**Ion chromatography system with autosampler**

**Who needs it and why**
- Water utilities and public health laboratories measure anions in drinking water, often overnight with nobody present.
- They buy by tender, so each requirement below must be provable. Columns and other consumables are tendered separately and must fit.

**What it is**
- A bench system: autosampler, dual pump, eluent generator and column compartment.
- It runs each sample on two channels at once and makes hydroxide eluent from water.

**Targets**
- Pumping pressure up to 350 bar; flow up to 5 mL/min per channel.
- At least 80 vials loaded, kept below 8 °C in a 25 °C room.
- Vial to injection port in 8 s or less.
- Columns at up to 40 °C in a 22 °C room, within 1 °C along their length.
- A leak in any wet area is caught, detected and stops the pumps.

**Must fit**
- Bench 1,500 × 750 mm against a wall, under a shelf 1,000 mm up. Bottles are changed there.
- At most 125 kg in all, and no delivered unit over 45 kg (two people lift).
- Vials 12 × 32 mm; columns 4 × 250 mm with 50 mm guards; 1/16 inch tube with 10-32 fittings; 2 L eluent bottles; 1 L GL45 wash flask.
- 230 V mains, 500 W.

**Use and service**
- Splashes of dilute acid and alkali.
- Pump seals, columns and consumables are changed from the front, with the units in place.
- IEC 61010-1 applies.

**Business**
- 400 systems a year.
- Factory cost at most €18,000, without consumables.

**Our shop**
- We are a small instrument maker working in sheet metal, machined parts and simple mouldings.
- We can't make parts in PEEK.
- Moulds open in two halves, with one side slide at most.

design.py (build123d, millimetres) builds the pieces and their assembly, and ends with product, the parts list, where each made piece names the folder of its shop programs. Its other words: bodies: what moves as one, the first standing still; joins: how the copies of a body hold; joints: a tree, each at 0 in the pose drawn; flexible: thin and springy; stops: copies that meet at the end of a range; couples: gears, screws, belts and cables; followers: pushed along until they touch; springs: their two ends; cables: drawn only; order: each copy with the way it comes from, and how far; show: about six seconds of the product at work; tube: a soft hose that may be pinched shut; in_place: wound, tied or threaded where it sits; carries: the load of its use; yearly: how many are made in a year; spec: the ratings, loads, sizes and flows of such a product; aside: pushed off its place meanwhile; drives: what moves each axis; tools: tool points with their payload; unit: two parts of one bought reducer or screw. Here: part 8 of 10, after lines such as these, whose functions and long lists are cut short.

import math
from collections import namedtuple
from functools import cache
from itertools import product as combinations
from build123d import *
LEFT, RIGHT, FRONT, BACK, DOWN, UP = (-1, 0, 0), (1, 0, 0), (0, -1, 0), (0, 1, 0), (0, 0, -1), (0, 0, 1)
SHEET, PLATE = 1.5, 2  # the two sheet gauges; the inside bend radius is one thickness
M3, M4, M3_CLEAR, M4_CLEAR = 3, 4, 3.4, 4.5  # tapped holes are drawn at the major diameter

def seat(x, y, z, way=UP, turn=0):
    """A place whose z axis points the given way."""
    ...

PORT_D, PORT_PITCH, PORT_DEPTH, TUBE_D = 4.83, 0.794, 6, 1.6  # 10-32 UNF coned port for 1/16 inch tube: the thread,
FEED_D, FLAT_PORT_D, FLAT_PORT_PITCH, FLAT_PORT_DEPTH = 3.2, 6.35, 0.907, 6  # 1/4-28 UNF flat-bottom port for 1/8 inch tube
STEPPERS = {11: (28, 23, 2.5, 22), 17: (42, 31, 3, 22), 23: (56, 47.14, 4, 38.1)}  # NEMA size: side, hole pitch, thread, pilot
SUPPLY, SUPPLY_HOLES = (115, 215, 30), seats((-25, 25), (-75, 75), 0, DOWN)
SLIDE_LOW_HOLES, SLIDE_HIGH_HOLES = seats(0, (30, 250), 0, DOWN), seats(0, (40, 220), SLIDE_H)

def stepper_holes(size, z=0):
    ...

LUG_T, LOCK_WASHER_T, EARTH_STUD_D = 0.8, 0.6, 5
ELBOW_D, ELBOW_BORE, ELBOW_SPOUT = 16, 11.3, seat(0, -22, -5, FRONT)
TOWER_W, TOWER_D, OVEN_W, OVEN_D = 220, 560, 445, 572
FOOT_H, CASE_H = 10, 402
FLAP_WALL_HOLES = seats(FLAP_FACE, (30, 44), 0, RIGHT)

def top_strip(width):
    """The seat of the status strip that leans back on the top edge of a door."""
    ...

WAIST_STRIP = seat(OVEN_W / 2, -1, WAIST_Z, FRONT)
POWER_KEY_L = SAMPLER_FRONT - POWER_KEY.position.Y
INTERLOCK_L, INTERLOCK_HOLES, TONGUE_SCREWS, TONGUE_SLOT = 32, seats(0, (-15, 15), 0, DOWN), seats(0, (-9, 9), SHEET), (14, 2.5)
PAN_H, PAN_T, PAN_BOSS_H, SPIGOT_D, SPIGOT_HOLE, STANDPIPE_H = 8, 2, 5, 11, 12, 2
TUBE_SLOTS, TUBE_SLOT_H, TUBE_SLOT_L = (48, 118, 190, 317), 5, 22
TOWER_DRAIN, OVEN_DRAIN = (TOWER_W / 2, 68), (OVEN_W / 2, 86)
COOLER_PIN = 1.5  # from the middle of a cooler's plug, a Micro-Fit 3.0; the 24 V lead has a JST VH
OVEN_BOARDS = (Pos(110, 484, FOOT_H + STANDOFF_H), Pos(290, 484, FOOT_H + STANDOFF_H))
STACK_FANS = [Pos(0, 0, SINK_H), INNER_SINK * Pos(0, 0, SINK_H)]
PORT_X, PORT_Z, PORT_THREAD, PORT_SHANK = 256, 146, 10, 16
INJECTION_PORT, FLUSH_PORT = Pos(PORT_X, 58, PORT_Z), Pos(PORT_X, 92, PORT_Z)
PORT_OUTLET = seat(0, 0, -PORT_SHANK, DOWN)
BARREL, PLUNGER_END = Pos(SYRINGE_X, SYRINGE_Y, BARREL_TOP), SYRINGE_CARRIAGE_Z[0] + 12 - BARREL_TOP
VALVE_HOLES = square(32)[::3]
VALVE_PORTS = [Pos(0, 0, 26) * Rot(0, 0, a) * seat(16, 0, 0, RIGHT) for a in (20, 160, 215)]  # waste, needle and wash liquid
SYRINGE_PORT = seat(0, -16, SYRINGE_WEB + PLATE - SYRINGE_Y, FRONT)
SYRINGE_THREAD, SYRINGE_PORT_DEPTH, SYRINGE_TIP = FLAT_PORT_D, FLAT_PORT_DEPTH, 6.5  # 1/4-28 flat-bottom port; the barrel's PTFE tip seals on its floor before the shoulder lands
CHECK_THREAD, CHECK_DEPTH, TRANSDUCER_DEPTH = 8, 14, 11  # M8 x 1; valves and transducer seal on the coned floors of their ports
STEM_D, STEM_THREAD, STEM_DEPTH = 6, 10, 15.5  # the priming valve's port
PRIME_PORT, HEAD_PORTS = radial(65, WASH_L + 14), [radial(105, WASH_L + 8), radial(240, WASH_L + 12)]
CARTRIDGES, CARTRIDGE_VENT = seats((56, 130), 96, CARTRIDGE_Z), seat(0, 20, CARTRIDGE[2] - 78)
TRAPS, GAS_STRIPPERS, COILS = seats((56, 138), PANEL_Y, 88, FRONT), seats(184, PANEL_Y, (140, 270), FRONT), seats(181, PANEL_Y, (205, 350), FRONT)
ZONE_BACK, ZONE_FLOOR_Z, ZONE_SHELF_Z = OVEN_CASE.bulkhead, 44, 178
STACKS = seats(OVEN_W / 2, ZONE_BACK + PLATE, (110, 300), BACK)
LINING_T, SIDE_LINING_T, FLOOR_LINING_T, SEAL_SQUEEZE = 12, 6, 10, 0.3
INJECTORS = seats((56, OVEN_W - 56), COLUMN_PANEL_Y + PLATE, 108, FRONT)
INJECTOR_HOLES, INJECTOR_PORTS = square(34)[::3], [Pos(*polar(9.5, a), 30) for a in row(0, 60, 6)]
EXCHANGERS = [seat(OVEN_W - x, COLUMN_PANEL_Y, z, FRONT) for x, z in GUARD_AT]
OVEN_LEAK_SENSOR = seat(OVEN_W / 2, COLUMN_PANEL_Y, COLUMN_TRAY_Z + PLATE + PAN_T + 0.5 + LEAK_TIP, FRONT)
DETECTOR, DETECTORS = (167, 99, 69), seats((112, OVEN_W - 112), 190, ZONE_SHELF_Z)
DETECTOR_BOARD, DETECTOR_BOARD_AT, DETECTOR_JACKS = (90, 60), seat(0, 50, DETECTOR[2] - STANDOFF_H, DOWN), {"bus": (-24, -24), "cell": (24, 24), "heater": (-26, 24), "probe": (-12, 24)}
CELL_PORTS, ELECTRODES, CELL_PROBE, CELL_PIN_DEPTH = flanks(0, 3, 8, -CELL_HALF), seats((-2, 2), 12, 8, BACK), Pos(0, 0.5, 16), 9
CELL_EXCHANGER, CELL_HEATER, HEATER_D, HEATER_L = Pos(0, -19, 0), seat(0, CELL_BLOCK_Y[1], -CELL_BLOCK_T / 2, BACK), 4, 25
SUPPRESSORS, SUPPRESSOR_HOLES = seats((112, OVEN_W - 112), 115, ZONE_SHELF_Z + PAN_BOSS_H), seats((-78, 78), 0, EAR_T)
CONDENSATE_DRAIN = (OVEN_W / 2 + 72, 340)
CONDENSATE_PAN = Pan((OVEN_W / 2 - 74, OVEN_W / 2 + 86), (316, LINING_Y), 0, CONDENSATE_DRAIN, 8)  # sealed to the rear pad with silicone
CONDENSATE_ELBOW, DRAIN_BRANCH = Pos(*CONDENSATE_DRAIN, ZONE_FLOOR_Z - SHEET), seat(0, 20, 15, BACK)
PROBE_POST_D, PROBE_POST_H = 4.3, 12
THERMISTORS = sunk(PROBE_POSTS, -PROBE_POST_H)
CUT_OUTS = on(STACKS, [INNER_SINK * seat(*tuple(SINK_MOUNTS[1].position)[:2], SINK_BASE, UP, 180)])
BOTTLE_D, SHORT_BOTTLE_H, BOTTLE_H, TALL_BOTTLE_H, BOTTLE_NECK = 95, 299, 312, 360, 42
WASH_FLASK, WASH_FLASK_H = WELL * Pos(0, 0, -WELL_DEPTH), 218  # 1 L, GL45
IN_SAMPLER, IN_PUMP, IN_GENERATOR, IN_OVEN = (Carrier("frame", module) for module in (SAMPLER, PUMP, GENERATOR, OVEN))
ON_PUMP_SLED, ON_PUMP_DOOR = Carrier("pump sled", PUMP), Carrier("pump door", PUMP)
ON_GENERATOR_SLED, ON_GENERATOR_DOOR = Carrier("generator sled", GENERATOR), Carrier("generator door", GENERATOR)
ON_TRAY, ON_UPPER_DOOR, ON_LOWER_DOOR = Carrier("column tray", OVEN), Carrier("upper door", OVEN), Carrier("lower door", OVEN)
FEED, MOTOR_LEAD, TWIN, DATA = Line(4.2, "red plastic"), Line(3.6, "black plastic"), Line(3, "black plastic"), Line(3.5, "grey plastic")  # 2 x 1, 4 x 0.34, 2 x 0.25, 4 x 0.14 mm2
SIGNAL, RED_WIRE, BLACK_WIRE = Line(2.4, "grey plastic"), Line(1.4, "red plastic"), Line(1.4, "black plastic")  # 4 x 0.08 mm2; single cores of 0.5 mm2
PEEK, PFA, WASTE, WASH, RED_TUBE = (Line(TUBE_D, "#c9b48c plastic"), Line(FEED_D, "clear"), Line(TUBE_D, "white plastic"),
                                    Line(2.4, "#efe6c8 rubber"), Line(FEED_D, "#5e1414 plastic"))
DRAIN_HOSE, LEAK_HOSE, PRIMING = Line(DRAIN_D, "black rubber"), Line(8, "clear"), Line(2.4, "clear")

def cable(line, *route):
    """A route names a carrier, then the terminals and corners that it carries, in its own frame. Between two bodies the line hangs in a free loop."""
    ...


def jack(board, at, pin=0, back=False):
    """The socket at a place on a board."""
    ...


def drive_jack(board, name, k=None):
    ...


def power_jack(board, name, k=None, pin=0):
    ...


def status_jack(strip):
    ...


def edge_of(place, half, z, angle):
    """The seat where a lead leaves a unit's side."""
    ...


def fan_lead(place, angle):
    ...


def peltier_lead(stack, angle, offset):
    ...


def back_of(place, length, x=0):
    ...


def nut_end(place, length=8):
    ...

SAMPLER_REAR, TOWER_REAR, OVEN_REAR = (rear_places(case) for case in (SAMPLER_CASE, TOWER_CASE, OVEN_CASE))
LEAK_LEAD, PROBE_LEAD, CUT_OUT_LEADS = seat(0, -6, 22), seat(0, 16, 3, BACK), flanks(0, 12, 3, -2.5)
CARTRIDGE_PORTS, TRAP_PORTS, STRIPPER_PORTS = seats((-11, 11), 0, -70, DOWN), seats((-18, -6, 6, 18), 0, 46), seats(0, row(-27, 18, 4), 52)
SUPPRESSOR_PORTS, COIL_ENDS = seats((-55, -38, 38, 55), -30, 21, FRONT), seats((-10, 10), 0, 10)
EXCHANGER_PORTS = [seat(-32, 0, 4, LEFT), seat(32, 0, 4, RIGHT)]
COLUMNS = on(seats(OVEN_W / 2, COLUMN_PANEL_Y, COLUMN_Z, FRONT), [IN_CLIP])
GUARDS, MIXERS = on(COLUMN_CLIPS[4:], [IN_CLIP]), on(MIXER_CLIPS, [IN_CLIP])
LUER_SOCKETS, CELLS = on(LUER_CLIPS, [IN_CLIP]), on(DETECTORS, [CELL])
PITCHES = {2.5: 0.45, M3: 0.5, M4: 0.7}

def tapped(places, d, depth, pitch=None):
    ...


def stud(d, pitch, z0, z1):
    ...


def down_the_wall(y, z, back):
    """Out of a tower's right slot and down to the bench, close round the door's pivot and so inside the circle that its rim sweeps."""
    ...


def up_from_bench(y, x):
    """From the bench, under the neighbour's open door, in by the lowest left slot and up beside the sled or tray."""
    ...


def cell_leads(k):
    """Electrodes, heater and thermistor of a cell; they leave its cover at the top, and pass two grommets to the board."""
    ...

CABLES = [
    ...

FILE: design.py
    cable(RED_WIRE, IN_OVEN, CUT_OUTS[0] * CUT_OUT_LEADS[1], (129, 357, 63), (129, 357, 130), (129, 518, 130), (261, 518, 130),
          power_jack(OVEN_BOARDS[1], "cooler", 0, COOLER_PIN)),
    cable(TWIN, IN_OVEN, power_jack(OVEN_BOARDS[1], "load", 1, -2), (295, 518, 110), (295, 418, 110), fan_lead(STACKS[0] * STACK_FANS[0], 0)),
    cable(TWIN, IN_OVEN, power_jack(OVEN_BOARDS[1], "load", 2), (307, 518, 130), (320, 498, 130), (320, 327.5, 130), (320, 327.5, 110),
          fan_lead(STACKS[0] * STACK_FANS[1], 0)),
    cable(SIGNAL, IN_OVEN, power_jack(OVEN_BOARDS[1], "sensor", 1), (255, 454, 134), (328, 454, 134), (328, 420, 130), (328, 352, 130), (328, 352, 159),
          (328, 216, 159), (328, 216, 144), ON_TRAY, (328, 270, 96), (328, 270, 86), (323, 182, 86), (323, 182, 158), (256, 182, 158), (256, 165.5, 158),
          (256, 165.5, 128), (256, 155, 112), THERMISTORS[0] * PROBE_LEAD),
    cable(RED_WIRE, IN_OVEN, peltier_lead(STACKS[1], 0, 16), (293, 377, 284), (293, 357, 284), (293, 357, 253), CUT_OUTS[1] * CUT_OUT_LEADS[0]),
    cable(BLACK_WIRE, IN_OVEN, peltier_lead(STACKS[1], 0, -16), (293, 377, 316), (293, 358, 316), (312.5, 358, 316), (312.5, 358, 215),
          (312.5, 464, 215), (312.5, 464, 56), (271, 464, 56), (271, 518, 56), power_jack(OVEN_BOARDS[1], "cooler", 1, -COOLER_PIN)),
    cable(RED_WIRE, IN_OVEN, CUT_OUTS[1] * CUT_OUT_LEADS[1], (129, 357, 253), (129, 357, 215), (129, 390, 215), (140, 390, 200), (140, 390, 60),
          (275, 390, 60), (275, 518, 60), power_jack(OVEN_BOARDS[1], "cooler", 1, COOLER_PIN)),
    cable(TWIN, IN_OVEN, power_jack(OVEN_BOARDS[1], "load", 1, 2), (299, 518, 116), (299, 454, 116), (299, 454, 300), (279, 454, 300), (279, 418, 300),
          fan_lead(STACKS[1] * STACK_FANS[0], 0)),
    cable(TWIN, IN_OVEN, power_jack(OVEN_BOARDS[1], "load", 5), (337, 518, 52), (342, 452, 52), (342, 452, 215), (336.5, 410, 215),
          (336.5, 327.5, 215), (336.5, 327.5, 300), fan_lead(STACKS[1] * STACK_FANS[1], 0)),
    cable(SIGNAL, IN_OVEN, power_jack(OVEN_BOARDS[1], "sensor", 2), (265, 450, 170), (265, 410, 170), (315, 410, 170), (315, 410, 215), (315, 350, 215),
          (315, 350, 290), (315, 300, 290), (232.5, 300, 290), THERMISTORS[1] * PROBE_LEAD),
    cable(DRAIN_HOSE, IN_OVEN, (*CONDENSATE_DRAIN, ZONE_SHELF_Z - CONDENSATE_PAN.spigot), (*CONDENSATE_DRAIN, ZONE_FLOOR_Z + FLOOR_LINING_T + PAN_H)),
    cable(LEAK_HOSE, IN_OVEN, CONDENSATE_ELBOW * ELBOW_SPOUT, (CONDENSATE_DRAIN[0], 240, 35), (OVEN_DRAIN[0], 160, 28),
          Pos(*OVEN_DRAIN, FOOT_H + PLATE) * DRAIN_BRANCH),
    cable(TWIN, IN_OVEN, power_jack(OVEN_BOARDS[1], "load", 0), (287, 518, 134), (385, 518, 134), (385, 558, 134), fan_lead(OVEN_REAR.fan, 270)),
    # Compartment: valves, suppressors and detectors
    cable(MOTOR_LEAD, IN_OVEN, drive_jack(OVEN_BOARDS[0], "motor", 0), (67, 528, 130), (113, 528, 130), (113, 352, 130), (113, 352, 159),
          (113, 216, 159), (113, 216, 144), ON_TRAY, (113, 270, 96), (113, 270, 82), (43, 270, 82), (43, 270, 108), back_of(INJECTORS[0], 80, -14)),
    cable(SIGNAL, IN_OVEN, drive_jack(OVEN_BOARDS[0], "home", 0), (67, 440, 130), (119, 440, 130), (119, 352, 130), (119, 352, 159), (119, 216, 159),
          (119, 216, 144), ON_TRAY, (119, 270, 96), (119, 270, 86), (119, 242, 86), (119, 242, 108), edge_of(INJECTORS[0], 22, -70, 0)),
    cable(TWIN, IN_OVEN, power_jack(OVEN_BOARDS[1], "load", 3), (317, 518, 52), (318.5, 454, 52), (318.5, 454, 215), (318.5, 330, 215),
          (212, 330, 195), (212, 115, 195), edge_of(SUPPRESSORS[0], 70, 12, 0)),
    cable(DATA, IN_OVEN, power_jack(OVEN_BOARDS[1], "bus", 3), (321, 450, 190), (122, 450, 190), (122, 450, 215), (122, 312, 215), (204, 312, 212),
          (204, 264, 212), (88, 264, 212), jack(DETECTORS[0] * DETECTOR_BOARD_AT, DETECTOR_JACKS["bus"])),
    cable(MOTOR_LEAD, IN_OVEN, drive_jack(OVEN_BOARDS[0], "motor", 1), (93, 528, 166), (93, 480, 166), (329, 480, 166), (329, 480, 130),
          (329, 352, 130), (329, 352, 159), (329, 216, 159), (329, 216, 144), ON_TRAY, (329, 270, 96), (329, 270, 80), (375, 270, 80),
          (375, 270, 108), back_of(INJECTORS[1], 80, -14)),
    cable(SIGNAL, IN_OVEN, drive_jack(OVEN_BOARDS[0], "home", 1), (93, 440, 162), (334, 440, 162), (334, 440, 130), (334, 352, 130), (334, 352, 159),
          (334, 216, 159), (334, 216, 144), ON_TRAY, (334, 270, 96), (334, 270, 86), (334, 242, 86), (334, 242, 108),
          edge_of(INJECTORS[1], 22, -70, 180)),
    cable(TWIN, IN_OVEN, power_jack(OVEN_BOARDS[1], "load", 4), (327, 518, 200), (323, 470, 215), (323, 320, 215), (233, 320, 195), (233, 115, 195),
          edge_of(SUPPRESSORS[1], 70, 12, 180)),
    cable(DATA, IN_OVEN, power_jack(OVEN_BOARDS[1], "bus", 4), (333, 450, 215), (330, 410, 215), (330, 312, 215), (240, 312, 208), (240, 264, 208),
          (309, 264, 208), jack(DETECTORS[1] * DETECTOR_BOARD_AT, DETECTOR_JACKS["bus"])),
    cable(SIGNAL, IN_OVEN, power_jack(OVEN_BOARDS[1], "sensor", 0), (245, 450, 140), (324, 450, 140), (324, 420, 130), (324, 352, 130), (324, 352, 159),
          (324, 216, 159), (324, 216, 144), ON_TRAY, (324, 270, 96), (324, 270, 86), (319, 186, 86), (319, 186, 158), (223, 186, 158), (223, 138, 158), (223, 138, 74),
          OVEN_LEAK_SENSOR * LEAK_LEAD),
    *cell_leads(0), *cell_leads(1),
    # Compartment: bus and status strips
    cable(DATA, IN_OVEN, power_jack(OVEN_BOARDS[1], "usb"), (345, 476, 140), (405, 476, 140), back_of(OVEN_REAR.usb, 22)),
    cable(DATA, IN_OVEN, power_jack(OVEN_BOARDS[1], "bus", 0), (287, 450, 52), (287, 394, 52), (49, 394, 52), (49, 440, 52), drive_jack(OVEN_BOARDS[0], "bus")),
    cable(DATA, ON_UPPER_DOOR, status_jack(top_strip(OVEN_W)), (260.5, 44, 392), (260.5, 59, 392), (280, 59, 392), IN_OVEN, (376, 64, 396), (395, 64, 396),
          (395, 450, 396), (299, 450, 396), power_jack(OVEN_BOARDS[1], "bus", 1)),
    cable(DATA, ON_LOWER_DOOR, status_jack(WAIST_STRIP), (260.5, 8, 171), (260.5, 16, 165), (260.5, 34, 165), (260.5, 34, 70), IN_OVEN, (330, 44, 54),
          (330, 44, 24), (375, 70, 24), (375, 100, 26), (375, 426, 26), (311, 426, 26), (311, 426, 52), (311, 450, 52),
          power_jack(OVEN_BOARDS[1], "bus", 2)),
    # Channel 1: mixer, cartridge, trap, gas stripper, coil, valve, columns, suppressor and cell; the outflow regenerates suppressor, trap and stripper
    cable(PEEK, ON_PUMP_SLED, nut_end(MIXERS[0], 38), (192, 136, 96), (192, 136, 118), (192, 92, 118), IN_PUMP, *down_the_wall(37, TUBE_SLOTS[1], 56),
          IN_GENERATOR, *up_from_bench(41, 10), ON_GENERATOR_SLED, (25, 80, 118), (25, 96, 118), (25, 96, 106), (45, 96, 106),
          CARTRIDGES[0] * CARTRIDGE_PORTS[0]),
    cable(PEEK, ON_GENERATOR_SLED, CARTRIDGES[0] * CARTRIDGE_PORTS[1], (67, 96, 88), (39, 96, 88), TRAPS[0] * TRAP_PORTS[0]),
    cable(PEEK, ON_GENERATOR_SLED, TRAPS[0] * TRAP_PORTS[3], (75, 90, 88), (185, 90, 88), (185, 90, 114), GAS_STRIPPERS[0] * STRIPPER_PORTS[0]),
    cable(PEEK, ON_GENERATOR_SLED, GAS_STRIPPERS[0] * STRIPPER_PORTS[3], (185, 86, 168), (171, 86, 168), (171, 86, 206), COILS[0] * COIL_ENDS[0]),
    cable(PEEK, ON_GENERATOR_SLED, COILS[0] * COIL_ENDS[1], (191, 104, 206), (179, 104, 206), (179, 104, 118), (195, 104, 118), (195, 82, 118),
          IN_GENERATOR, *down_the_wall(37, TUBE_SLOTS[1], 56), IN_OVEN, *up_from_bench(37.5, 17), ON_TRAY, (37, 90, 118), (37, 124, 118),
          (37, 124, 130), (65, 124, 130), (65, 124, 108), nut_end(INJECTORS[0] * INJECTOR_PORTS[0])),
    cable(PEEK, ON_TRAY, nut_end(INJECTORS[0] * INJECTOR_PORTS[2]), (51, 126, 116), (73, 126, 116), (73, 126, 100), (61, 126, 100),
          nut_end(INJECTORS[0] * INJECTOR_PORTS[5])),
    cable(PEEK, ON_TRAY, nut_end(INJECTORS[0] * INJECTOR_PORTS[1]), (61, 126, 116), (61, 126, 104), (73, 126, 104), (73, 166, 104), EXCHANGERS[1] * EXCHANGER_PORTS[0]),
    cable(PEEK, ON_TRAY, EXCHANGERS[1] * EXCHANGER_PORTS[1], (197, 166, 104), (197, 144, 104), (197, 144, 122), (197, 156, 122), nut_end(GUARDS[0], 38)),
    cable(PEEK, ON_TRAY, back_of(GUARDS[0], 38), (77, 156, 122), (77, 156, 140), back_of(COLUMNS[0], 138)),
    cable(PEEK, ON_TRAY, nut_end(COLUMNS[0], 138), (369, 156, 140), (369, 122, 140), (369, 122, 128), (345, 122, 128), (345, 122, 146),
          (345, 114, 146), IN_OVEN, (345, 60, 160), (345, 60, 204), (278, 60, 204), SUPPRESSORS[1] * SUPPRESSOR_PORTS[0]),
    cable(PEEK, IN_OVEN, SUPPRESSORS[1] * SUPPRESSOR_PORTS[3], (388, 74, 204), (388, 74, 232), (388, 170, 232), (388, 170, 201),
          CELLS[1] * CELL_EXCHANGER * EXCHANGER_PORTS[1]),
    cable(PEEK, IN_OVEN, CELLS[1] * CELL_EXCHANGER * EXCHANGER_PORTS[0], (289, 170, 201), (289, 166, 223), nut_end(CELLS[1] * CELL_PORTS[0], 9)),
    cable(PEEK, IN_OVEN, nut_end(CELLS[1] * CELL_PORTS[1], 9), (377, 166, 223), (377, 150, 231), (371, 74, 231), (371, 74, 204),
          SUPPRESSORS[1] * SUPPRESSOR_PORTS[2]),
    cable(WASTE, IN_OVEN, SUPPRESSORS[1] * SUPPRESSOR_PORTS[1], (295, 68, 204), (295, 68, 220), (104, 61, 220), (104, 61, 152),
          (17, 42.5, 140), *up_from_bench(42.5, 17)[::-1], IN_GENERATOR, *down_the_wall(37, TUBE_SLOTS[2], 66)[::-1], ON_GENERATOR_SLED,
          (195, 82, 190), (195, 96, 190), (195, 96, 120), (195, 84, 120), (63, 84, 120), (63, 96, 120), (63, 96, 88), TRAPS[0] * TRAP_PORTS[2]),
    cable(WASTE, ON_GENERATOR_SLED, TRAPS[0] * TRAP_PORTS[1], (51, 96, 88), (51, 96, 126), (51, 84, 126), (185, 84, 126), (185, 84, 150),
          GAS_STRIPPERS[0] * STRIPPER_PORTS[2]),
    cable(WASTE, ON_GENERATOR_SLED, GAS_STRIPPERS[0] * STRIPPER_PORTS[1], (185, 90, 132), (173, 90, 132), (173, 90, 190), (187, 90, 190),
          (187, 82, 190), IN_GENERATOR, *down_the_wall(31, TUBE_SLOTS[2], 48), (226, 10, 1), (202, -105, 1)),
    # Channel 2: mixer, cartridge, trap, gas stripper, coil, valve, columns, suppressor and cell; the outflow regenerates suppressor, trap and stripper
    cable(PEEK, ON_PUMP_SLED, nut_end(MIXERS[1], 38), (196, 136, 262), (196, 136, 118), (196, 92, 118), IN_PUMP, *down_the_wall(40, TUBE_SLOTS[1], 60),
          IN_GENERATOR, *up_from_bench(44, 10), ON_GENERATOR_SLED, (21, 80, 118), (21, 96, 118), (21, 96, 86), (119, 96, 86),
          CARTRIDGES[1] * CARTRIDGE_PORTS[0]),
    cable(PEEK, ON_GENERATOR_SLED, CARTRIDGES[1] * CARTRIDGE_PORTS[1], (141, 96, 88), (121, 96, 88), TRAPS[1] * TRAP_PORTS[0]),
    cable(PEEK, ON_GENERATOR_SLED, TRAPS[1] * TRAP_PORTS[3], (157, 94, 88), (169, 94, 88), (169, 94, 244), (169, 82, 244), (185, 82, 244),
          GAS_STRIPPERS[1] * STRIPPER_PORTS[0]),
    cable(PEEK, ON_GENERATOR_SLED, GAS_STRIPPERS[1] * STRIPPER_PORTS[3], (185, 90, 298), (171, 90, 298), (171, 90, 350), COILS[1] * COIL_ENDS[0]),
    cable(PEEK, ON_GENERATOR_SLED, COILS[1] * COIL_ENDS[1], (191, 102, 350), (179, 102, 350), (179, 102, 134), (179, 90, 134), (199, 90, 134),
          (199, 90, 118), (199, 82, 118), IN_GENERATOR, *down_the_wall(40, TUBE_SLOTS[1], 60), IN_OVEN, *up_from_bench(40, 17), ON_TRAY,
          (33, 90, 118), (33, 122, 118), (33, 122, 70), (399, 122, 70), (399, 122, 108), nut_end(INJECTORS[1] * INJECTOR_PORTS[0])),
    cable(PEEK, ON_TRAY, nut_end(INJECTORS[1] * INJECTOR_PORTS[2]), (385, 126, 116), (373, 126, 116), (373, 126, 100), (393, 126, 100),
          nut_end(INJECTORS[1] * INJECTOR_PORTS[5])),
    cable(PEEK, ON_TRAY, nut_end(INJECTORS[1] * INJECTOR_PORTS[1]), (393, 126, 116), (393, 126, 134), (379, 126, 134), (379, 126, 122), (379, 166, 122),
          EXCHANGERS[0] * EXCHANGER_PORTS[1]),
    cable(PEEK, ON_TRAY, EXCHANGERS[0] * EXCHANGER_PORTS[0], (249, 166, 122), (249, 144, 122), (249, 144, 104), (249, 156, 104), back_of(GUARDS[1], 38)),
    cable(PEEK, ON_TRAY, nut_end(GUARDS[1], 38), (369, 156, 104), (369, 156, 84), nut_end(COLUMNS[1], 138)),
    cable(PEEK, ON_TRAY, back_of(COLUMNS[1], 138), (75, 156, 84), (75, 156, 146), (75, 122, 146), (101, 122, 146), (101, 114, 146), IN_OVEN,
          (100, 57, 160), (100, 57, 204), (57, 57, 204), SUPPRESSORS[0] * SUPPRESSOR_PORTS[0]),
    cable(PEEK, IN_OVEN, SUPPRESSORS[0] * SUPPRESSOR_PORTS[3], (167, 74, 204), (167, 74, 232), (167, 170, 232), (167, 170, 201),
          CELLS[0] * CELL_EXCHANGER * EXCHANGER_PORTS[1]),
    cable(PEEK, IN_OVEN, CELLS[0] * CELL_EXCHANGER * EXCHANGER_PORTS[0], (68, 170, 201), (68, 166, 223), nut_end(CELLS[0] * CELL_PORTS[0], 9)),
    cable(PEEK, IN_OVEN, nut_end(CELLS[0] * CELL_PORTS[1], 9), (156, 166, 223), (156, 150, 231), (150, 74, 231), (150, 74, 204),
          SUPPRESSORS[0] * SUPPRESSOR_PORTS[2]),
    cable(WASTE, IN_OVEN, SUPPRESSORS[0] * SUPPRESSOR_PORTS[1], (74, 68, 204), (100, 63, 204), (100, 63, 156),
          (17, 45, 146), *up_from_bench(45, 17)[::-1], IN_GENERATOR, *down_the_wall(40, TUBE_SLOTS[2], 70)[::-1], ON_GENERATOR_SLED, (199, 82, 190),
          (199, 92, 190), (199, 92, 88), (145, 92, 88), TRAPS[1] * TRAP_PORTS[2]),
    cable(WASTE, ON_GENERATOR_SLED, TRAPS[1] * TRAP_PORTS[1], (133, 96, 88), (133, 96, 122), (133, 82, 122), (185, 82, 122), (185, 82, 280),
          GAS_STRIPPERS[1] * STRIPPER_PORTS[2]),
    cable(WASTE, ON_GENERATOR_SLED, GAS_STRIPPERS[1] * STRIPPER_PORTS[1], (185, 90, 262), (203, 90, 262), (203, 90, 202), (191, 90, 202),
          (191, 90, 190), (191, 82, 190), IN_GENERATOR, *down_the_wall(34, TUBE_SLOTS[2], 52), (229, 10, 1), (204, -105, 1)),
    # The sample runs from the injection port under the towers, and through both valves to waste
    cable(PEEK, IN_SAMPLER, nut_end(INJECTION_PORT * PORT_OUTLET, 9), (256, 58, 114), (256, 44, 114), (274, 44, 114), (274, 74, 114), (294, 74, 113),
          (310, 74, 113), (310, 74, 1), IN_OVEN, (-22, 76, 1), (-22, 35, 1), *up_from_bench(35, 17), ON_TRAY, (25, 90, 118), (25, 126, 118),
          (25, 126, 130), (47, 126, 130), (47, 126, 108), nut_end(INJECTORS[0] * INJECTOR_PORTS[3])),
    cable(PEEK, ON_TRAY, nut_end(INJECTORS[0] * INJECTOR_PORTS[4]), (51, 124, 100), (51, 124, 62), (379, 124, 62), (379, 124, 108),
          nut_end(INJECTORS[1] * INJECTOR_PORTS[3])),
    cable(WASTE, ON_TRAY, nut_end(INJECTORS[1] * INJECTOR_PORTS[4]), (385, 126, 100), (385, 126, 66), (29, 126, 66), (29, 126, 118), (29, 90, 118),
          IN_OVEN, *up_from_bench(32.5, 17)[::-1], (-36, 10, 1), (-78, -115, 1)),
]

product = {
    "name": "Ion chromatography system with autosampler",
    "yearly": 400,
    "pieces": {
        "Tower base": {"folder": "tower_base", "material": "steel DC01", "finish": "#dddacb paint"},
        "Compartment base": {"folder": "compartment_base", "material": "steel DC01", "finish": "#dddacb paint"},
        "Tower top": {"folder": "tower_top", "material": "steel DC01", "finish": "#dddacb paint"},
        "Compartment top": {"folder": "compartment_top", "material": "steel DC01", "finish": "#dddacb paint"},
        "Sampler top": {"folder": "sampler_top", "material": "steel DC01", "finish": "#e2e1d3 paint"},
        "Tower side": {"folder": "tower_side", "material": "steel DC01", "finish": "#dddacb paint"},
        "Compartment side": {"folder": "compartment_side", "material": "steel DC01", "finish": "#d2ccb2 paint"},
        "Sampler left side": {"folder": "sampler_left_side", "material": "steel DC01", "finish": "#e2e1d3 paint"},
        "Sampler right side": {"folder": "sampler_right_side", "material": "steel DC01", "finish": "#e2e1d3 paint"},
        "Tower rear panel": {"folder": "tower_rear_panel", "material": "steel DC01", "finish": "#dddacb paint"},
        "Compartment rear panel": {"folder": "compartment_rear_panel", "material": "steel DC01", "finish": "#dddacb paint"},
        "Sampler rear panel": {"folder": "sampler_rear_panel", "material": "steel DC01", "finish": "#dddacb paint"},
        "Left bay wall": {"folder": "left_bay_wall", "material": "steel DC01", "finish": "#dddacb paint"},
        "Right bay wall": {"folder": "right_bay_wall", "material": "structural steel S355", "finish": "#dddacb paint"},
        "Left zone wall": {"folder": "left_zone_wall", "material": "steel DC01", "finish": "#dddacb paint"},
        "Right zone wall": {"folder": "right_zone_wall", "material": "steel DC01", "finish": "#dddacb paint"},
        "Bay ceiling": {"folder": "bay_ceiling", "material": "steel DC01", "finish": "#dddacb paint"},
        "Drip tray": {"folder": "drip_tray", "material": "steel DC01", "finish": "#dddacb paint"},
        "Zone floor": {"folder": "zone_floor", "material": "steel DC01", "finish": "#dddacb paint"},
        "Zone shelf": {"folder": "zone_shelf", "material": "steel DC01", "finish": "#dddacb paint"},
        "Zone ceiling": {"folder": "zone_ceiling", "material": "steel DC01", "finish": "#dddacb paint"},
        "Compartment bulkhead": {"folder": "compartment_bulkhead", "material": "galvanised steel DX51D", "finish": "zinc steel"},
        "Sampler bulkhead": {"folder": "sampler_bulkhead", "material": "steel DC01", "finish": "#2c2e2c paint"},
        "Plinth": {"folder": "plinth", "material": "steel DC01", "finish": "#e0d8bd paint"},
        "Sampler deck": {"folder": "sampler_deck", "material": "steel DC01", "finish": "#e2e1d3 paint"},
        "Sled": {"folder": "sled", "material": "galvanised steel DX51D", "finish": "zinc steel"},
        "Pump panel": {"folder": "pump_panel", "material": "steel DC01", "finish": "#dddacb paint"},
        "Generator panel": {"folder": "generator_panel", "material": "steel DC01", "finish": "#dddacb paint"},
        "Cartridge holder": {"folder": "cartridge_holder", "material": "steel DC01", "finish": "#dddacb paint"},
        "Column tray": {"folder": "column_tray", "material": "steel DC01", "finish": "#dddacb paint"},
        "Column panel": {"folder": "column_panel", "material": "steel DC01", "finish": "#dddacb paint"},
        "Detector box": {"folder": "detector_box", "material": "steel DC01", "finish": "#dddacb paint"},
        "Tower door": {"folder": "tower_door", "material": "ABS V0", "finish": "#a9aca8 paint"},
        "Top door panel": {"folder": "top_door_panel", "material": "ABS V0", "finish": "#a9aca8 paint"},
        "Middle door panel": {"folder": "middle_door_panel", "material": "ABS V0", "finish": "#a9aca8 paint"},
        "Lower door": {"folder": "lower_door", "material": "ABS V0", "finish": "#a9aca8 paint"},
        "Upper door liner": {"folder": "upper_door_liner", "material": "aluminium 5052-H32", "finish": "aluminium"},
        "Lower door liner": {"folder": "lower_door_liner", "material": "aluminium 5052-H32", "finish": "aluminium"},
        "Door pad": {"folder": "door_pad", "material": "foam", "finish": "dark grey foam"},
        "Lower door pad": {"folder": "lower_door_pad", "material": "foam", "finish": "dark grey foam"},
        "Zone pad": {"folder": "zone_pad", "material": "foam", "finish": "dark grey foam"},
        "Lower rear pad": {"folder": "lower_rear_pad", "material": "foam", "finish": "dark grey foam"},
        "Upper rear pad": {"folder": "upper_rear_pad", "material": "foam", "finish": "dark grey foam"},
        "Shelf pad": {"folder": "shelf_pad", "material": "foam", "finish": "dark grey foam"},
        "Floor pad": {"folder": "floor_pad", "material": "foam", "finish": "dark grey foam"},
        "Sill pad": {"folder": "sill_pad", "material": "foam", "finish": "dark grey foam"},
        "Wall pad": {"folder": "wall_pad", "material": "foam", "finish": "dark grey foam"},
        "Strip seal": {"folder": "strip_seal", "material": "foam", "finish": "dark grey foam"},
        "Head seal": {"folder": "head_seal", "material": "foam", "finish": "dark grey foam"},
        "Jamb": {"folder": "jamb", "material": "foam", "finish": "dark grey foam"},
        "Cell cover": {"folder": "cell_cover", "material": "foam", "finish": "dark grey foam"},
        "Bed pad": {"folder": "bed_pad", "material": "foam", "finish": "dark grey foam"},
        "Collar pad": {"folder": "collar_pad", "material": "foam", "finish": "dark grey foam"},
        "Baffle": {"folder": "baffle", "material": "foam", "finish": "dark grey foam"},
        "Badge": {"folder": "badge", "material": "aluminium 5052-H32", "finish": "#c3cddb paint"},
        "Medallion": {"folder": "medallion", "material": "aluminium 5052-H32", "finish": "#c3cddb paint"},
        "Sampler badge": {"folder": "sampler_badge", "material": "aluminium 5052-H32", "finish": "#98a4b4 paint"},
        "Caddy badge": {"folder": "caddy_badge", "material": "PP", "finish": "#9fadc2 plastic"},
        "Tower overlay": {"folder": "tower_overlay", "material": "acrylic", "finish": "#15171c plastic"},
        "Compartment overlay": {"folder": "compartment_overlay", "material": "acrylic", "finish": "#15171c plastic"},
        "Status key mat": {"folder": "status_key_mat", "material": "rubber EPDM", "finish": "#55585c rubber"},
        "Key mat": {"folder": "key_mat", "material": "silicone", "finish": "#b4b6b6 rubber"},
        "Status board": {"folder": "status_board", "material": "FR4"},
        "Key board": {"folder": "key_board", "material": "FR4"},
        "Five-axis drive board": {"folder": "five_axis_drive_board", "material": "FR4"},
        "Two-axis drive board": {"folder": "two_axis_drive_board", "material": "FR4"},
        "Sampler board": {"folder": "sampler_board", "material": "FR4"},
        "Pump board": {"folder": "pump_board", "material": "FR4"},
        "Generator board": {"folder": "generator_board", "material": "FR4"},
        "Compartment board": {"folder": "compartment_board", "material": "FR4"},
        "Detector board": {"folder": "detector_board", "material": "FR4"},
        "Sampler door": {"folder": "sampler_door", "material": "ABS V0", "finish": "#dcddc9 plastic"},
        "Sill": {"folder": "sill", "material": "ABS V0", "finish": "#dcddc9 plastic"},
        "Plinth front": {"folder": "plinth_front", "material": "ABS V0", "finish": "#e4dcc1 plastic"},
        "Hood": {"folder": "hood", "material": "ABS V0", "finish": "#e2e1d9 plastic"},
        "Syringe housing": {"folder": "syringe_housing", "material": "ABS V0", "finish": "#e3e2d4 plastic"},
        "Window pane": {"folder": "window_pane", "material": "acrylic", "finish": "clear"},
        "Keypad panel": {"folder": "keypad_panel", "material": "aluminium 5052-H32", "finish": "#cfd0d0 paint"},
        "Bottle well": {"folder": "bottle_well", "material": "aluminium 1050-H14", "finish": "#e2e1d3 paint"},
        "Heat sink": {"folder": "heat_sink", "material": "aluminium 6063-T6", "finish": "aluminium"},
        "Cold block": {"folder": "cold_block", "material": "aluminium 6061-T6", "finish": "aluminium"},
        "Heat spacer": {"folder": "heat_spacer", "material": "aluminium 6061-T6", "finish": "aluminium"},
        "Tray bed": {"folder": "tray_bed", "material": "aluminium 5052-H32", "finish": "#cfd0bd paint"},
        "Vial tray": {"folder": "vial_tray", "material": "aluminium 6061-T6", "finish": "aluminium"},
        "Tray pad": {"folder": "tray_pad", "material": "foam", "finish": "#c5c6b8 plastic"},
        "Tray jacket": {"folder": "tray_jacket", "material": "foam", "finish": "#c5c6b8 plastic"},
        "Air duct": {"folder": "air_duct", "material": "aluminium 5052-H32", "finish": "aluminium"},
        "Condensate pan": {"folder": "condensate_pan", "material": "ABS V0", "finish": "#d5d5d0 plastic"},
        "Syringe pan": {"folder": "syringe_pan", "material": "ABS V0", "finish": "#231c1a plastic"},
        "Weep bush": {"folder": "weep_bush", "material": "PPSU", "finish": "#c9b48c plastic"},
        "X chain bracket": {"folder": "x_chain_bracket", "material": "galvanised steel DX51D", "finish": "zinc steel"},
        "Y chain bracket": {"folder": "y_chain_bracket", "material": "galvanised steel DX51D", "finish": "zinc steel"},
        "Chain trough": {"folder": "chain_trough", "material": "galvanised steel DX51D", "finish": "zinc steel"},
        "Tray grid": {"folder": "tray_grid", "material": "aluminium 5052-H32", "finish": "#c5c6b8 paint"},
        "Port stand": {"folder": "port_stand", "material": "steel DC01", "finish": "#2c2e2c paint"},
        "Injection port": {"folder": "injection_port", "material": "PPSU", "finish": "black plastic"},
        "Flush port": {"folder": "flush_port", "material": "PPSU", "finish": "black plastic"},
        "Gantry frame": {"folder": "gantry_frame", "material": "steel DC01", "finish": "#2c2e2c paint"},
        "Y motor bracket": {"folder": "y_motor_bracket", "material": "galvanised steel DX51D", "finish": "zinc steel"},
        "Z frame": {"folder": "z_frame", "material": "steel DC01", "finish": "#2c2e2c paint"},
        "X rod": {"folder": "x_rod", "material": "hardened shaft steel", "finish": "polished steel"},

        "Y rod": {"folder": "y_rod", "material": "hardened shaft steel", "finish": "polished steel"},
        "Slide rod": {"folder": "slide_rod", "material": "hardened shaft steel", "finish": "polished steel"},
        "Syringe rod": {"folder": "syringe_rod", "material": "hardened shaft steel", "finish": "polished steel"},
        "X carriage": {"folder": "x_carriage", "material": "aluminium 6061-T6", "finish": "black anodised aluminium"},
        "Y carriage": {"folder": "y_carriage", "material": "aluminium 6061-T6", "finish": "black anodised aluminium"},
        "Arm end": {"folder": "arm_end", "material": "aluminium 6061-T6", "finish": "black anodised aluminium"},
        "Z slide": {"folder": "z_slide", "material": "acetal (POM)", "finish": "white plastic"},
        "Stripper foot": {"folder": "stripper_foot", "material": "aluminium 6061-T6", "finish": "black anodised aluminium"},
        "Needle guard": {"folder": "needle_guard", "material": "stainless steel 316", "finish": "stainless steel"},
        "Foot spring": {"folder": "foot_spring", "material": "stainless steel 304", "finish": "stainless steel"},
        "Syringe frame": {"folder": "syringe_frame", "material": "steel DC01", "finish": "black paint"},
        "Syringe shelf": {"folder": "syringe_shelf", "material": "galvanised steel DX51D", "finish": "zinc steel"},
        "Syringe carriage": {"folder": "syringe_carriage", "material": "acetal (POM)", "finish": "black plastic"},
        "Pump housing": {"folder": "pump_housing", "material": "aluminium 6061-T6", "finish": "aluminium"},
        "Motor plate": {"folder": "motor_plate", "material": "aluminium 5052-H32", "finish": "aluminium"},
        "Bearing plate": {"folder": "bearing_plate", "material": "aluminium 5052-H32", "finish": "aluminium"},
        "Camshaft": {"folder": "camshaft", "material": "hardened shaft steel", "finish": "polished steel"},
        "Primary cam": {"folder": "primary_cam", "material": "case-hardening steel 16MnCr5", "finish": "polished steel"},
        "Secondary cam": {"folder": "secondary_cam", "material": "case-hardening steel 16MnCr5", "finish": "polished steel"},
        "Crosshead": {"folder": "crosshead", "material": "stainless steel 303", "finish": "polished steel"},
        "Spring sleeve": {"folder": "spring_sleeve", "material": "stainless steel 303", "finish": "stainless steel"},
        "Piston spring": {"folder": "piston_spring", "material": "spring steel", "finish": "steel"},
        "Wash housing": {"folder": "wash_housing", "material": "PPSU", "finish": "black plastic"},
        "Primary head": {"folder": "primary_head", "material": "PPS-GF40", "finish": "black plastic"},
        "Secondary head": {"folder": "secondary_head", "material": "PPS-GF40", "finish": "black plastic", "threads": tapped([PRIME_PORT], CHECK_THREAD, STEM_THREAD - 1.5, 1)},
        "Priming knob": {"folder": "priming_knob", "material": "PPSU", "finish": "black plastic", "threads": stud(CHECK_THREAD, 1, 1, -8)},
        "Sled pull": {"folder": "sled_pull", "material": "aluminium 5052-H32", "finish": "aluminium"},
        "Wash pump plate": {"folder": "wash_pump_plate", "material": "aluminium 5052-H32", "finish": "aluminium"},
        "Wash rotor": {"folder": "wash_rotor", "material": "aluminium 6061-T6", "finish": "aluminium"},
        "Wash shoe": {"folder": "wash_shoe", "material": "acetal (POM)", "finish": "black plastic"},
        "Wash bottle rack": {"folder": "wash_bottle_rack", "material": "stainless steel 304", "finish": "stainless steel"},
        "Cell body": {"folder": "cell_body", "material": "PPSU", "finish": "#c9b48c plastic"},
        "Cell block": {"folder": "cell_block", "material": "aluminium 6061-T6", "finish": "aluminium"},
        "Caddy base": {"folder": "caddy_base", "material": "steel DC01", "finish": "black paint"},
        "Caddy post": {"folder": "caddy_post", "material": "aluminium 6061-T6", "finish": "black anodised aluminium"},
        "Caddy rail": {"folder": "caddy_rail", "material": "structural steel S355", "finish": "#3a3a38 paint"},
        "Caddy liner": {"folder": "caddy_liner", "material": "PP", "finish": "#ebe9df plastic"},
        "Sensor hanger": {"folder": "sensor_hanger", "material": "stainless steel 304", "finish": "stainless steel"},
        "Home flag": {"folder": "home_flag", "material": "aluminium 5052-H32", "finish": "aluminium"},
        "Drip pan": {"folder": "drip_pan", "material": "ABS V0", "finish": "#e6e4d8 plastic"},
        "Column pan": {"folder": "column_pan", "material": "ABS V0", "finish": "#e6e4d8 plastic"},
        "Shelf pan": {"folder": "shelf_pan", "material": "ABS V0", "finish": "#e6e4d8 plastic"},
        "Deck drip pan": {"folder": "deck_drip_pan", "material": "ABS V0", "finish": "#e6e4d8 plastic"},
        "Clinch nut": {"bought": "CLINCH M3"},
        "Nut M3": {"bought": "ISO4032 M3"},
        "Nut M5": {"bought": "ISO4032 M5"},
        "Lock nut M3": {"bought": "ISO10511 M3"},
        "Pump edging": {"bought": "rubber edge grommet for a 13 x 20 window in 2 mm sheet", "finish": "black rubber", "material": "rubber", "grams": 0.6},
        "Generator edging": {"bought": "rubber edge grommet for a 20 x 16 window in 2 mm sheet", "finish": "black rubber", "material": "rubber", "grams": 0.6},
        "Zone edging": {"bought": "rubber edge grommet for a 32 x 24 window in 2 mm sheet", "finish": "black rubber", "material": "rubber", "grams": 0.6},
        "Flat edging": {"bought": "rubber edge grommet for a 32 x 18 window in 2 mm sheet", "finish": "black rubber", "material": "rubber", "grams": 0.6},
        "Tall edging": {"bought": "rubber edge grommet for a 28 x 42 window in 2 mm sheet", "finish": "black rubber", "material": "rubber", "grams": 0.6},
        "Door bumper": {"bought": "FOOT 10x2", "finish": "black rubber"},
        "Drain elbow": {"bought": "push-in rubber drain elbow for a 16 mm hole in 2 mm sheet, with a spout for 8 mm hose", "finish": "black rubber", "material": "rubber EPDM", "grams": 4},
        "Drain pipe": {"bought": "polypropylene reducing tee 12 x 6 x 12", "finish": "#e6e4d8 plastic", "material": "PP", "grams": 2},
        "Probe post": {"bought": "push-in nylon pillar M3 x 12 for a 4.2 hole", "finish": "white plastic", "material": "PA6", "grams": 0.5, "threads": tapped([Pos(0, 0, PROBE_POST_H)], M3, 6)},
        "Thumb screw": {"bought": "stainless knurled thumb screw M3 x 12, DIN 464", "finish": "stainless steel", "grams": 4, "threads": stud(M3, PITCHES[M3], 0, -12)},
        "Tray spacer": {"bought": "nylon spacer 3.2 x 6 x 3", "finish": "white plastic", "material": "PA6", "grams": 0.1},
        "Lead collar": {"bought": "oblong sleeve grommet 20 x 5, 12 high", "finish": "black rubber", "material": "rubber EPDM", "grams": 2},
        "X chain end": {"bought": "end bracket with strain relief for a drag chain 16 x 7", "finish": "black plastic", "material": "PA6-GF30", "grams": 1.5},
        "Y chain end": {"bought": "end bracket with strain relief for a drag chain 10 x 7", "finish": "black plastic", "material": "PA6-GF30", "grams": 1},
        "Feed fitting": {"bought": "PEEK flangeless nut and ferrule 1/4-28 for 1/8 inch tube", "finish": "#231c1a plastic", "grams": 1, "threads": stud(FLAT_PORT_D, FLAT_PORT_PITCH, 2, -4)},
        "Luer barb": {"bought": "polypropylene male Luer with barb for 1.6 mm bore", "finish": "#e6e4d8 plastic", "grams": 0.4},
        "Luer socket": {"bought": "polypropylene female Luer with barb for 1.6 mm bore", "finish": "#e6e4d8 plastic", "grams": 1},
        "Port plug": {"bought": "ETFE plug for a 1/8 inch tube nut", "finish": "white plastic", "grams": 0.3},
        "Hose barb": {"bought": "PEEK hose barb 10-32 for 1.6 mm bore", "finish": "#c9b48c plastic", "grams": 0.5, "threads": stud(PORT_D, PORT_PITCH, 1, -4)},
        "Wash O-ring": {"bought": "ORING 8x1.5", "finish": "black rubber", "material": "rubber EPDM"},
        "Stem O-ring": {"bought": "ORING 4.5x1", "finish": "black rubber", "material": "rubber EPDM"},
        "Wash tube": {"bought": "two-stop silicone pump tube 1.6 x 3.2", "finish": "#efe6c8 rubber", "material": "silicone", "grams": 0.6, "tube": 3.2},
        "Thermal cut-out": {"bought": "bimetal thermal cut-out 85 C, 24 V 5 A, on a tab", "finish": "nickel", "grams": 3},
        "Rubber foot": {"bought": "FOOT 20x10", "finish": "black rubber"},
        "Tall foot": {"bought": "FOOT 22x18", "finish": "black rubber"},
        "Caddy foot": {"bought": "FOOT 10x3", "finish": "black rubber"},
        "Tray pin": {"bought": "self-clinching pilot pin 4 x 6, knurled", "finish": "stainless steel"},
        "Standoff": {"bought": "STANDOFF M3x10"},
        "Short standoff": {"bought": "STANDOFF M3x5"},
        "Power supply": {"bought": "enclosed power supply 90-264 V to 24 V 200 W", "finish": "aluminium", "grams": 800, "threads": tapped(SUPPLY_HOLES, M3, 6)},
        "Terminal cover": {"bought": "clip-on terminal cover for the power supply, polycarbonate V0", "finish": "clear", "material": "PC V0", "grams": 5},
        "Fan": {"bought": "fan 80 x 25, 24 V 2 W", "finish": "black plastic", "grams": 85},
        "Mains inlet": {"bought": "IEC C14 inlet with fuse and two-pole switch, 250 V 6 A", "finish": "black plastic", "grams": 45},
        "Inlet boot": {"bought": "insulating rubber boot for an IEC inlet", "finish": "black rubber", "material": "rubber", "grams": 6},
        "USB socket": {"bought": "panel socket USB type B", "finish": "black plastic", "grams": 12},
        "Earth lug": {"bought": "earth ring terminal M5", "finish": "brass", "grams": 1},
        "Earth stud": {"bought": "self-clinching earth stud M5 x 8", "finish": "zinc steel", "material": "steel", "threads": stud(EARTH_STUD_D, 0.8, -SHEET, -8)},
        "Slide channel": {"bought": "stainless ball slide 280 long, 110 travel, with detent", "finish": "stainless steel", "material": "stainless steel 304", "grams": 210, "threads": tapped(SLIDE_LOW_HOLES, M3, 4.5)},
        "Slide runner": {"bought": "stainless ball slide 280 long, 110 travel, with detent", "finish": "stainless steel", "material": "stainless steel 304", "grams": 150, "threads": tapped(SLIDE_HIGH_HOLES, M3, 6)},
        "Hinge leaf": {"bought": "concealed gooseneck torque hinge, 90 degrees, 2.5 N m", "finish": "nickel", "grams": 62},
        "Hinge arm": {"bought": "concealed gooseneck torque hinge, 90 degrees, 2.5 N m", "finish": "nickel", "grams": 22},
        "Flap leaf": {"bought": "torque hinge, 85 degrees, 0.8 N m", "finish": "blackened steel", "grams": 25, "threads": tapped(FLAP_WALL_HOLES, M3, 5)},
        "Flap arm": {"bought": "torque hinge, 85 degrees, 0.8 N m", "finish": "blackened steel", "grams": 8},
        "Peltier module": {"bought": "edge-sealed thermoelectric module 40 x 40, 24 V 3 A", "finish": "white ceramic", "grams": 24},
        "Home sensor": {"bought": "convergent reflective optical sensor, 2 to 25 mm, 5 V, with lead", "finish": "black plastic", "grams": 2},
        "Leak sensor": {"bought": "optical leak sensor 5 V with lead", "finish": "black plastic", "grams": 6},
        "Door interlock": {"bought": "tongue interlock switch, two positive-break contacts, 24 V 10 A", "finish": "black plastic", "grams": 45, "threads": tapped(INTERLOCK_HOLES, M3, 6)},
        "Interlock tongue": {"bought": "straight tongue for the door interlock", "finish": "stainless steel", "material": "stainless steel 304", "grams": 6},
        "Thermistor": {"bought": "thermistor probe 10 k on a tab", "finish": "brass", "grams": 3},
        "Cell thermistor": {"bought": "thermistor 10 k in a 2 mm sheath, with lead", "finish": "stainless steel", "grams": 0.3},
        "Cell heater": {"bought": "cartridge heater 4 x 25, 5 V 1.2 W, with thermistor and thermal fuse", "finish": "stainless steel", "grams": 2},
        "Cell spacer": {"bought": "nylon spacer 3.2 x 7 x 8", "finish": "white plastic", "material": "PA6", "grams": 0.3},
        "Tube fitting": {"bought": "PEEK nut and ferrule 10-32 for 1/16 inch tube", "finish": "#c9b48c plastic", "grams": 1, "threads": stud(PORT_D, PORT_PITCH, 2, -4)},
        "Arm motor stator": {"bought": "stepper motor NEMA 17, 1.8 degrees, 1.2 A, 0.28 N m", "finish": "blackened steel", "grams": 172, "threads": tapped(stepper_holes(17), STEPPERS[17][2], 5.5)},
        "Arm motor rotor": {"bought": "stepper motor NEMA 17, 1.8 degrees, 1.2 A, 0.28 N m", "finish": "steel", "grams": 58},
        "Z motor stator": {"bought": "stepper motor NEMA 11, 0.7 A, 0.06 N m, with lead screw 5 x 2 and nut", "finish": "blackened steel", "grams": 98, "threads": tapped(stepper_holes(11), STEPPERS[11][2], 5.5)},
        "Z motor rotor": {"bought": "stepper motor NEMA 11, 0.7 A, 0.06 N m, with lead screw 5 x 2 and nut", "finish": "steel", "grams": 32},
        "Z motor nut": {"bought": "stepper motor NEMA 11, 0.7 A, 0.06 N m, with lead screw 5 x 2 and nut", "finish": "black plastic", "grams": 2},
        "Syringe motor stator": {"bought": "stepper motor NEMA 17, 1.2 A, 0.28 N m, with lead screw 5 x 2 and nut", "finish": "blackened steel", "grams": 188, "threads": tapped(stepper_holes(17), STEPPERS[17][2], 5.5)},
        "Syringe motor rotor": {"bought": "stepper motor NEMA 17, 1.2 A, 0.28 N m, with lead screw 5 x 2 and nut", "finish": "steel", "grams": 62},
        "Syringe motor nut": {"bought": "stepper motor NEMA 17, 1.2 A, 0.28 N m, with lead screw 5 x 2 and nut", "finish": "black plastic", "grams": 2},
        "Pump motor stator": {"bought": "stepper motor NEMA 23, 1.8 degrees, 1.5 A, 0.9 N m", "finish": "blackened steel", "grams": 525, "threads": tapped(stepper_holes(23), STEPPERS[23][2], 5.5)},
        "Pump motor rotor": {"bought": "stepper motor NEMA 23, 1.8 degrees, 1.5 A, 0.9 N m", "finish": "steel", "grams": 175},
        "Arm pulley": {"bought": "timing pulley GT2, 20 teeth, bore 5", "finish": "aluminium", "grams": 6, "threads": tapped([seat(8, 0, -8, RIGHT)], M3, 5.5)},
        "Pump pinion": {"bought": "timing pulley GT2, 20 teeth, bore 6.35", "finish": "aluminium", "grams": 6, "threads": tapped([seat(8, 0, -8, RIGHT)], M3, 4.8)},
        "Pump pulley": {"bought": "timing pulley GT2, 80 teeth, bore 12, with index hole", "finish": "aluminium", "grams": 55, "threads": tapped([seat(11.5, 0, -8, RIGHT)], M4, 5.5)},
        "Idler sleeve": {"bought": "idler pulley GT2, 20 teeth, on ball bearings", "finish": "steel", "grams": 3},
        "Idler": {"bought": "idler pulley GT2, 20 teeth, on ball bearings", "finish": "aluminium", "grams": 4},
        "X belt": {"bought": "timing belt GT2 532 x 6", "finish": "black rubber", "material": "rubber", "grams": 4},
        "Y belt": {"bought": "timing belt GT2 656 x 6", "finish": "black rubber", "material": "rubber", "grams": 5},
        "Pump belt": {"bought": "timing belt GT2 240 x 6", "finish": "black rubber", "material": "rubber", "grams": 2},
        "Belt clamp": {"bought": "toothed belt clamp GT2", "finish": "aluminium", "grams": 6},
        "Bushing": {"bought": "polymer sleeve bearing 10 x 12 x 15", "finish": "#d8c878 plastic", "grams": 1},
        "Bumper": {"bought": "ORING 9.5x3", "finish": "black rubber"},
        "Toothed washer": {"bought": "serrated lock washer M5, DIN 6798", "finish": "zinc steel", "material": "steel", "grams": 0.1},
        "Long grommet": {"bought": "rubber grommet for an 8 mm hole in 2 mm sheet", "finish": "black rubber", "material": "rubber", "grams": 0.3},
        "Grommet": {"bought": "rubber grommet for an 8 mm hole in 1.5 mm sheet", "finish": "black rubber", "material": "rubber", "grams": 0.3},
        "End filter": {"bought": "end-of-line inlet filter 10 um, polyethylene", "finish": "white plastic", "grams": 3},
        "Washer M3": {"bought": "ISO7089 M3"},
        "Needle": {"bought": "PEEK sampling needle 1/16 inch with 10-32 nut", "finish": "#c9b48c plastic", "grams": 2, "threads": stud(PORT_D, PORT_PITCH, 0, -10)},
        "Thin nut M10": {"bought": "ISO4035 M10x0.75"},
        "Vial": {"bought": "sample vial 12 x 32, 1.5 mL, with slit septum cap", "finish": "clear", "material": "glass", "grams": 3},
        "Power key": {"bought": "standby push button with oval cap and M10 x 0.75 bush, 24 V", "finish": "#dcddc9 plastic", "grams": 6, "threads": stud(PORT_THREAD, 0.75, -POWER_KEY_L, -POWER_KEY_L - 8)},
        "Display": {"bought": "graphic LCD module 240 x 64 with backlight, 5 V", "finish": "#e9f0b0 plastic", "grams": 110},
        "Syringe valve": {"bought": "four-port syringe valve with geared stepper actuator and index sensor, 24 V 0.3 N m", "finish": "#231c1a plastic", "grams": 210, "threads": tapped(VALVE_HOLES, M3, 6) + tapped(VALVE_PORTS[1:2], PORT_D, PORT_DEPTH, PORT_PITCH) + tapped(VALVE_PORTS[::2] + [SYRINGE_PORT], FLAT_PORT_D, FLAT_PORT_DEPTH, FLAT_PORT_PITCH)},
        "Syringe valve rotor": {"bought": "four-port syringe valve with geared stepper actuator and index sensor, 24 V 0.3 N m", "finish": "stainless steel", "grams": 25},
        "Syringe barrel": {"bought": "glass syringe 0.5 mL with PTFE-tipped plunger, 1/4-28", "finish": "clear", "grams": 12, "threads": stud(SYRINGE_THREAD, 0.907, 0, 4.5)},
        "Syringe plunger": {"bought": "glass syringe 0.5 mL with PTFE-tipped plunger, 1/4-28", "finish": "stainless steel", "grams": 6, "threads": stud(M3, 0.5, PLUNGER_END, PLUNGER_END - 8)},
        "Wash flask": {"bought": "laboratory glass bottle 1 L, GL45", "finish": "clear", "grams": 560, "threads": stud(45, 4, WASH_FLASK_H, WASH_FLASK_H - 20), "material": "glass"},
        "Flask cap": {"bought": "screw cap 54 mm with tube ports", "finish": "#8d9094 plastic", "grams": 14, "threads": tapped([seat(0, 0, 4 - 26, DOWN)], 45, 26 - 4, 4)},
        "Eluent bottle": {"bought": "polypropylene bottle 2 L", "finish": "#ecebe6 plastic", "grams": 150, "threads": stud(BOTTLE_NECK, 4, BOTTLE_H, BOTTLE_H - 20)},
        "Blue cap": {"bought": "screw cap 54 mm", "finish": "#0b4cc0 plastic", "grams": 14, "threads": tapped([seat(0, 0, 4 - 26, DOWN)], BOTTLE_NECK, 26 - 4, 4)},
        "Short bottle": {"bought": "polypropylene bottle 1.9 L", "finish": "#ecebe6 plastic", "grams": 145, "threads": stud(BOTTLE_NECK, 4, SHORT_BOTTLE_H, SHORT_BOTTLE_H - 20)},
        "Grey cap": {"bought": "screw cap 50 mm", "finish": "#8d9094 plastic", "grams": 14, "threads": tapped([seat(0, 0, 4 - 28, DOWN)], BOTTLE_NECK, 28 - 4, 4)},
        "Tall bottle": {"bought": "polypropylene bottle 2.3 L", "finish": "#ecebe6 plastic", "grams": 170, "threads": stud(BOTTLE_NECK, 4, TALL_BOTTLE_H, TALL_BOTTLE_H - 20)},
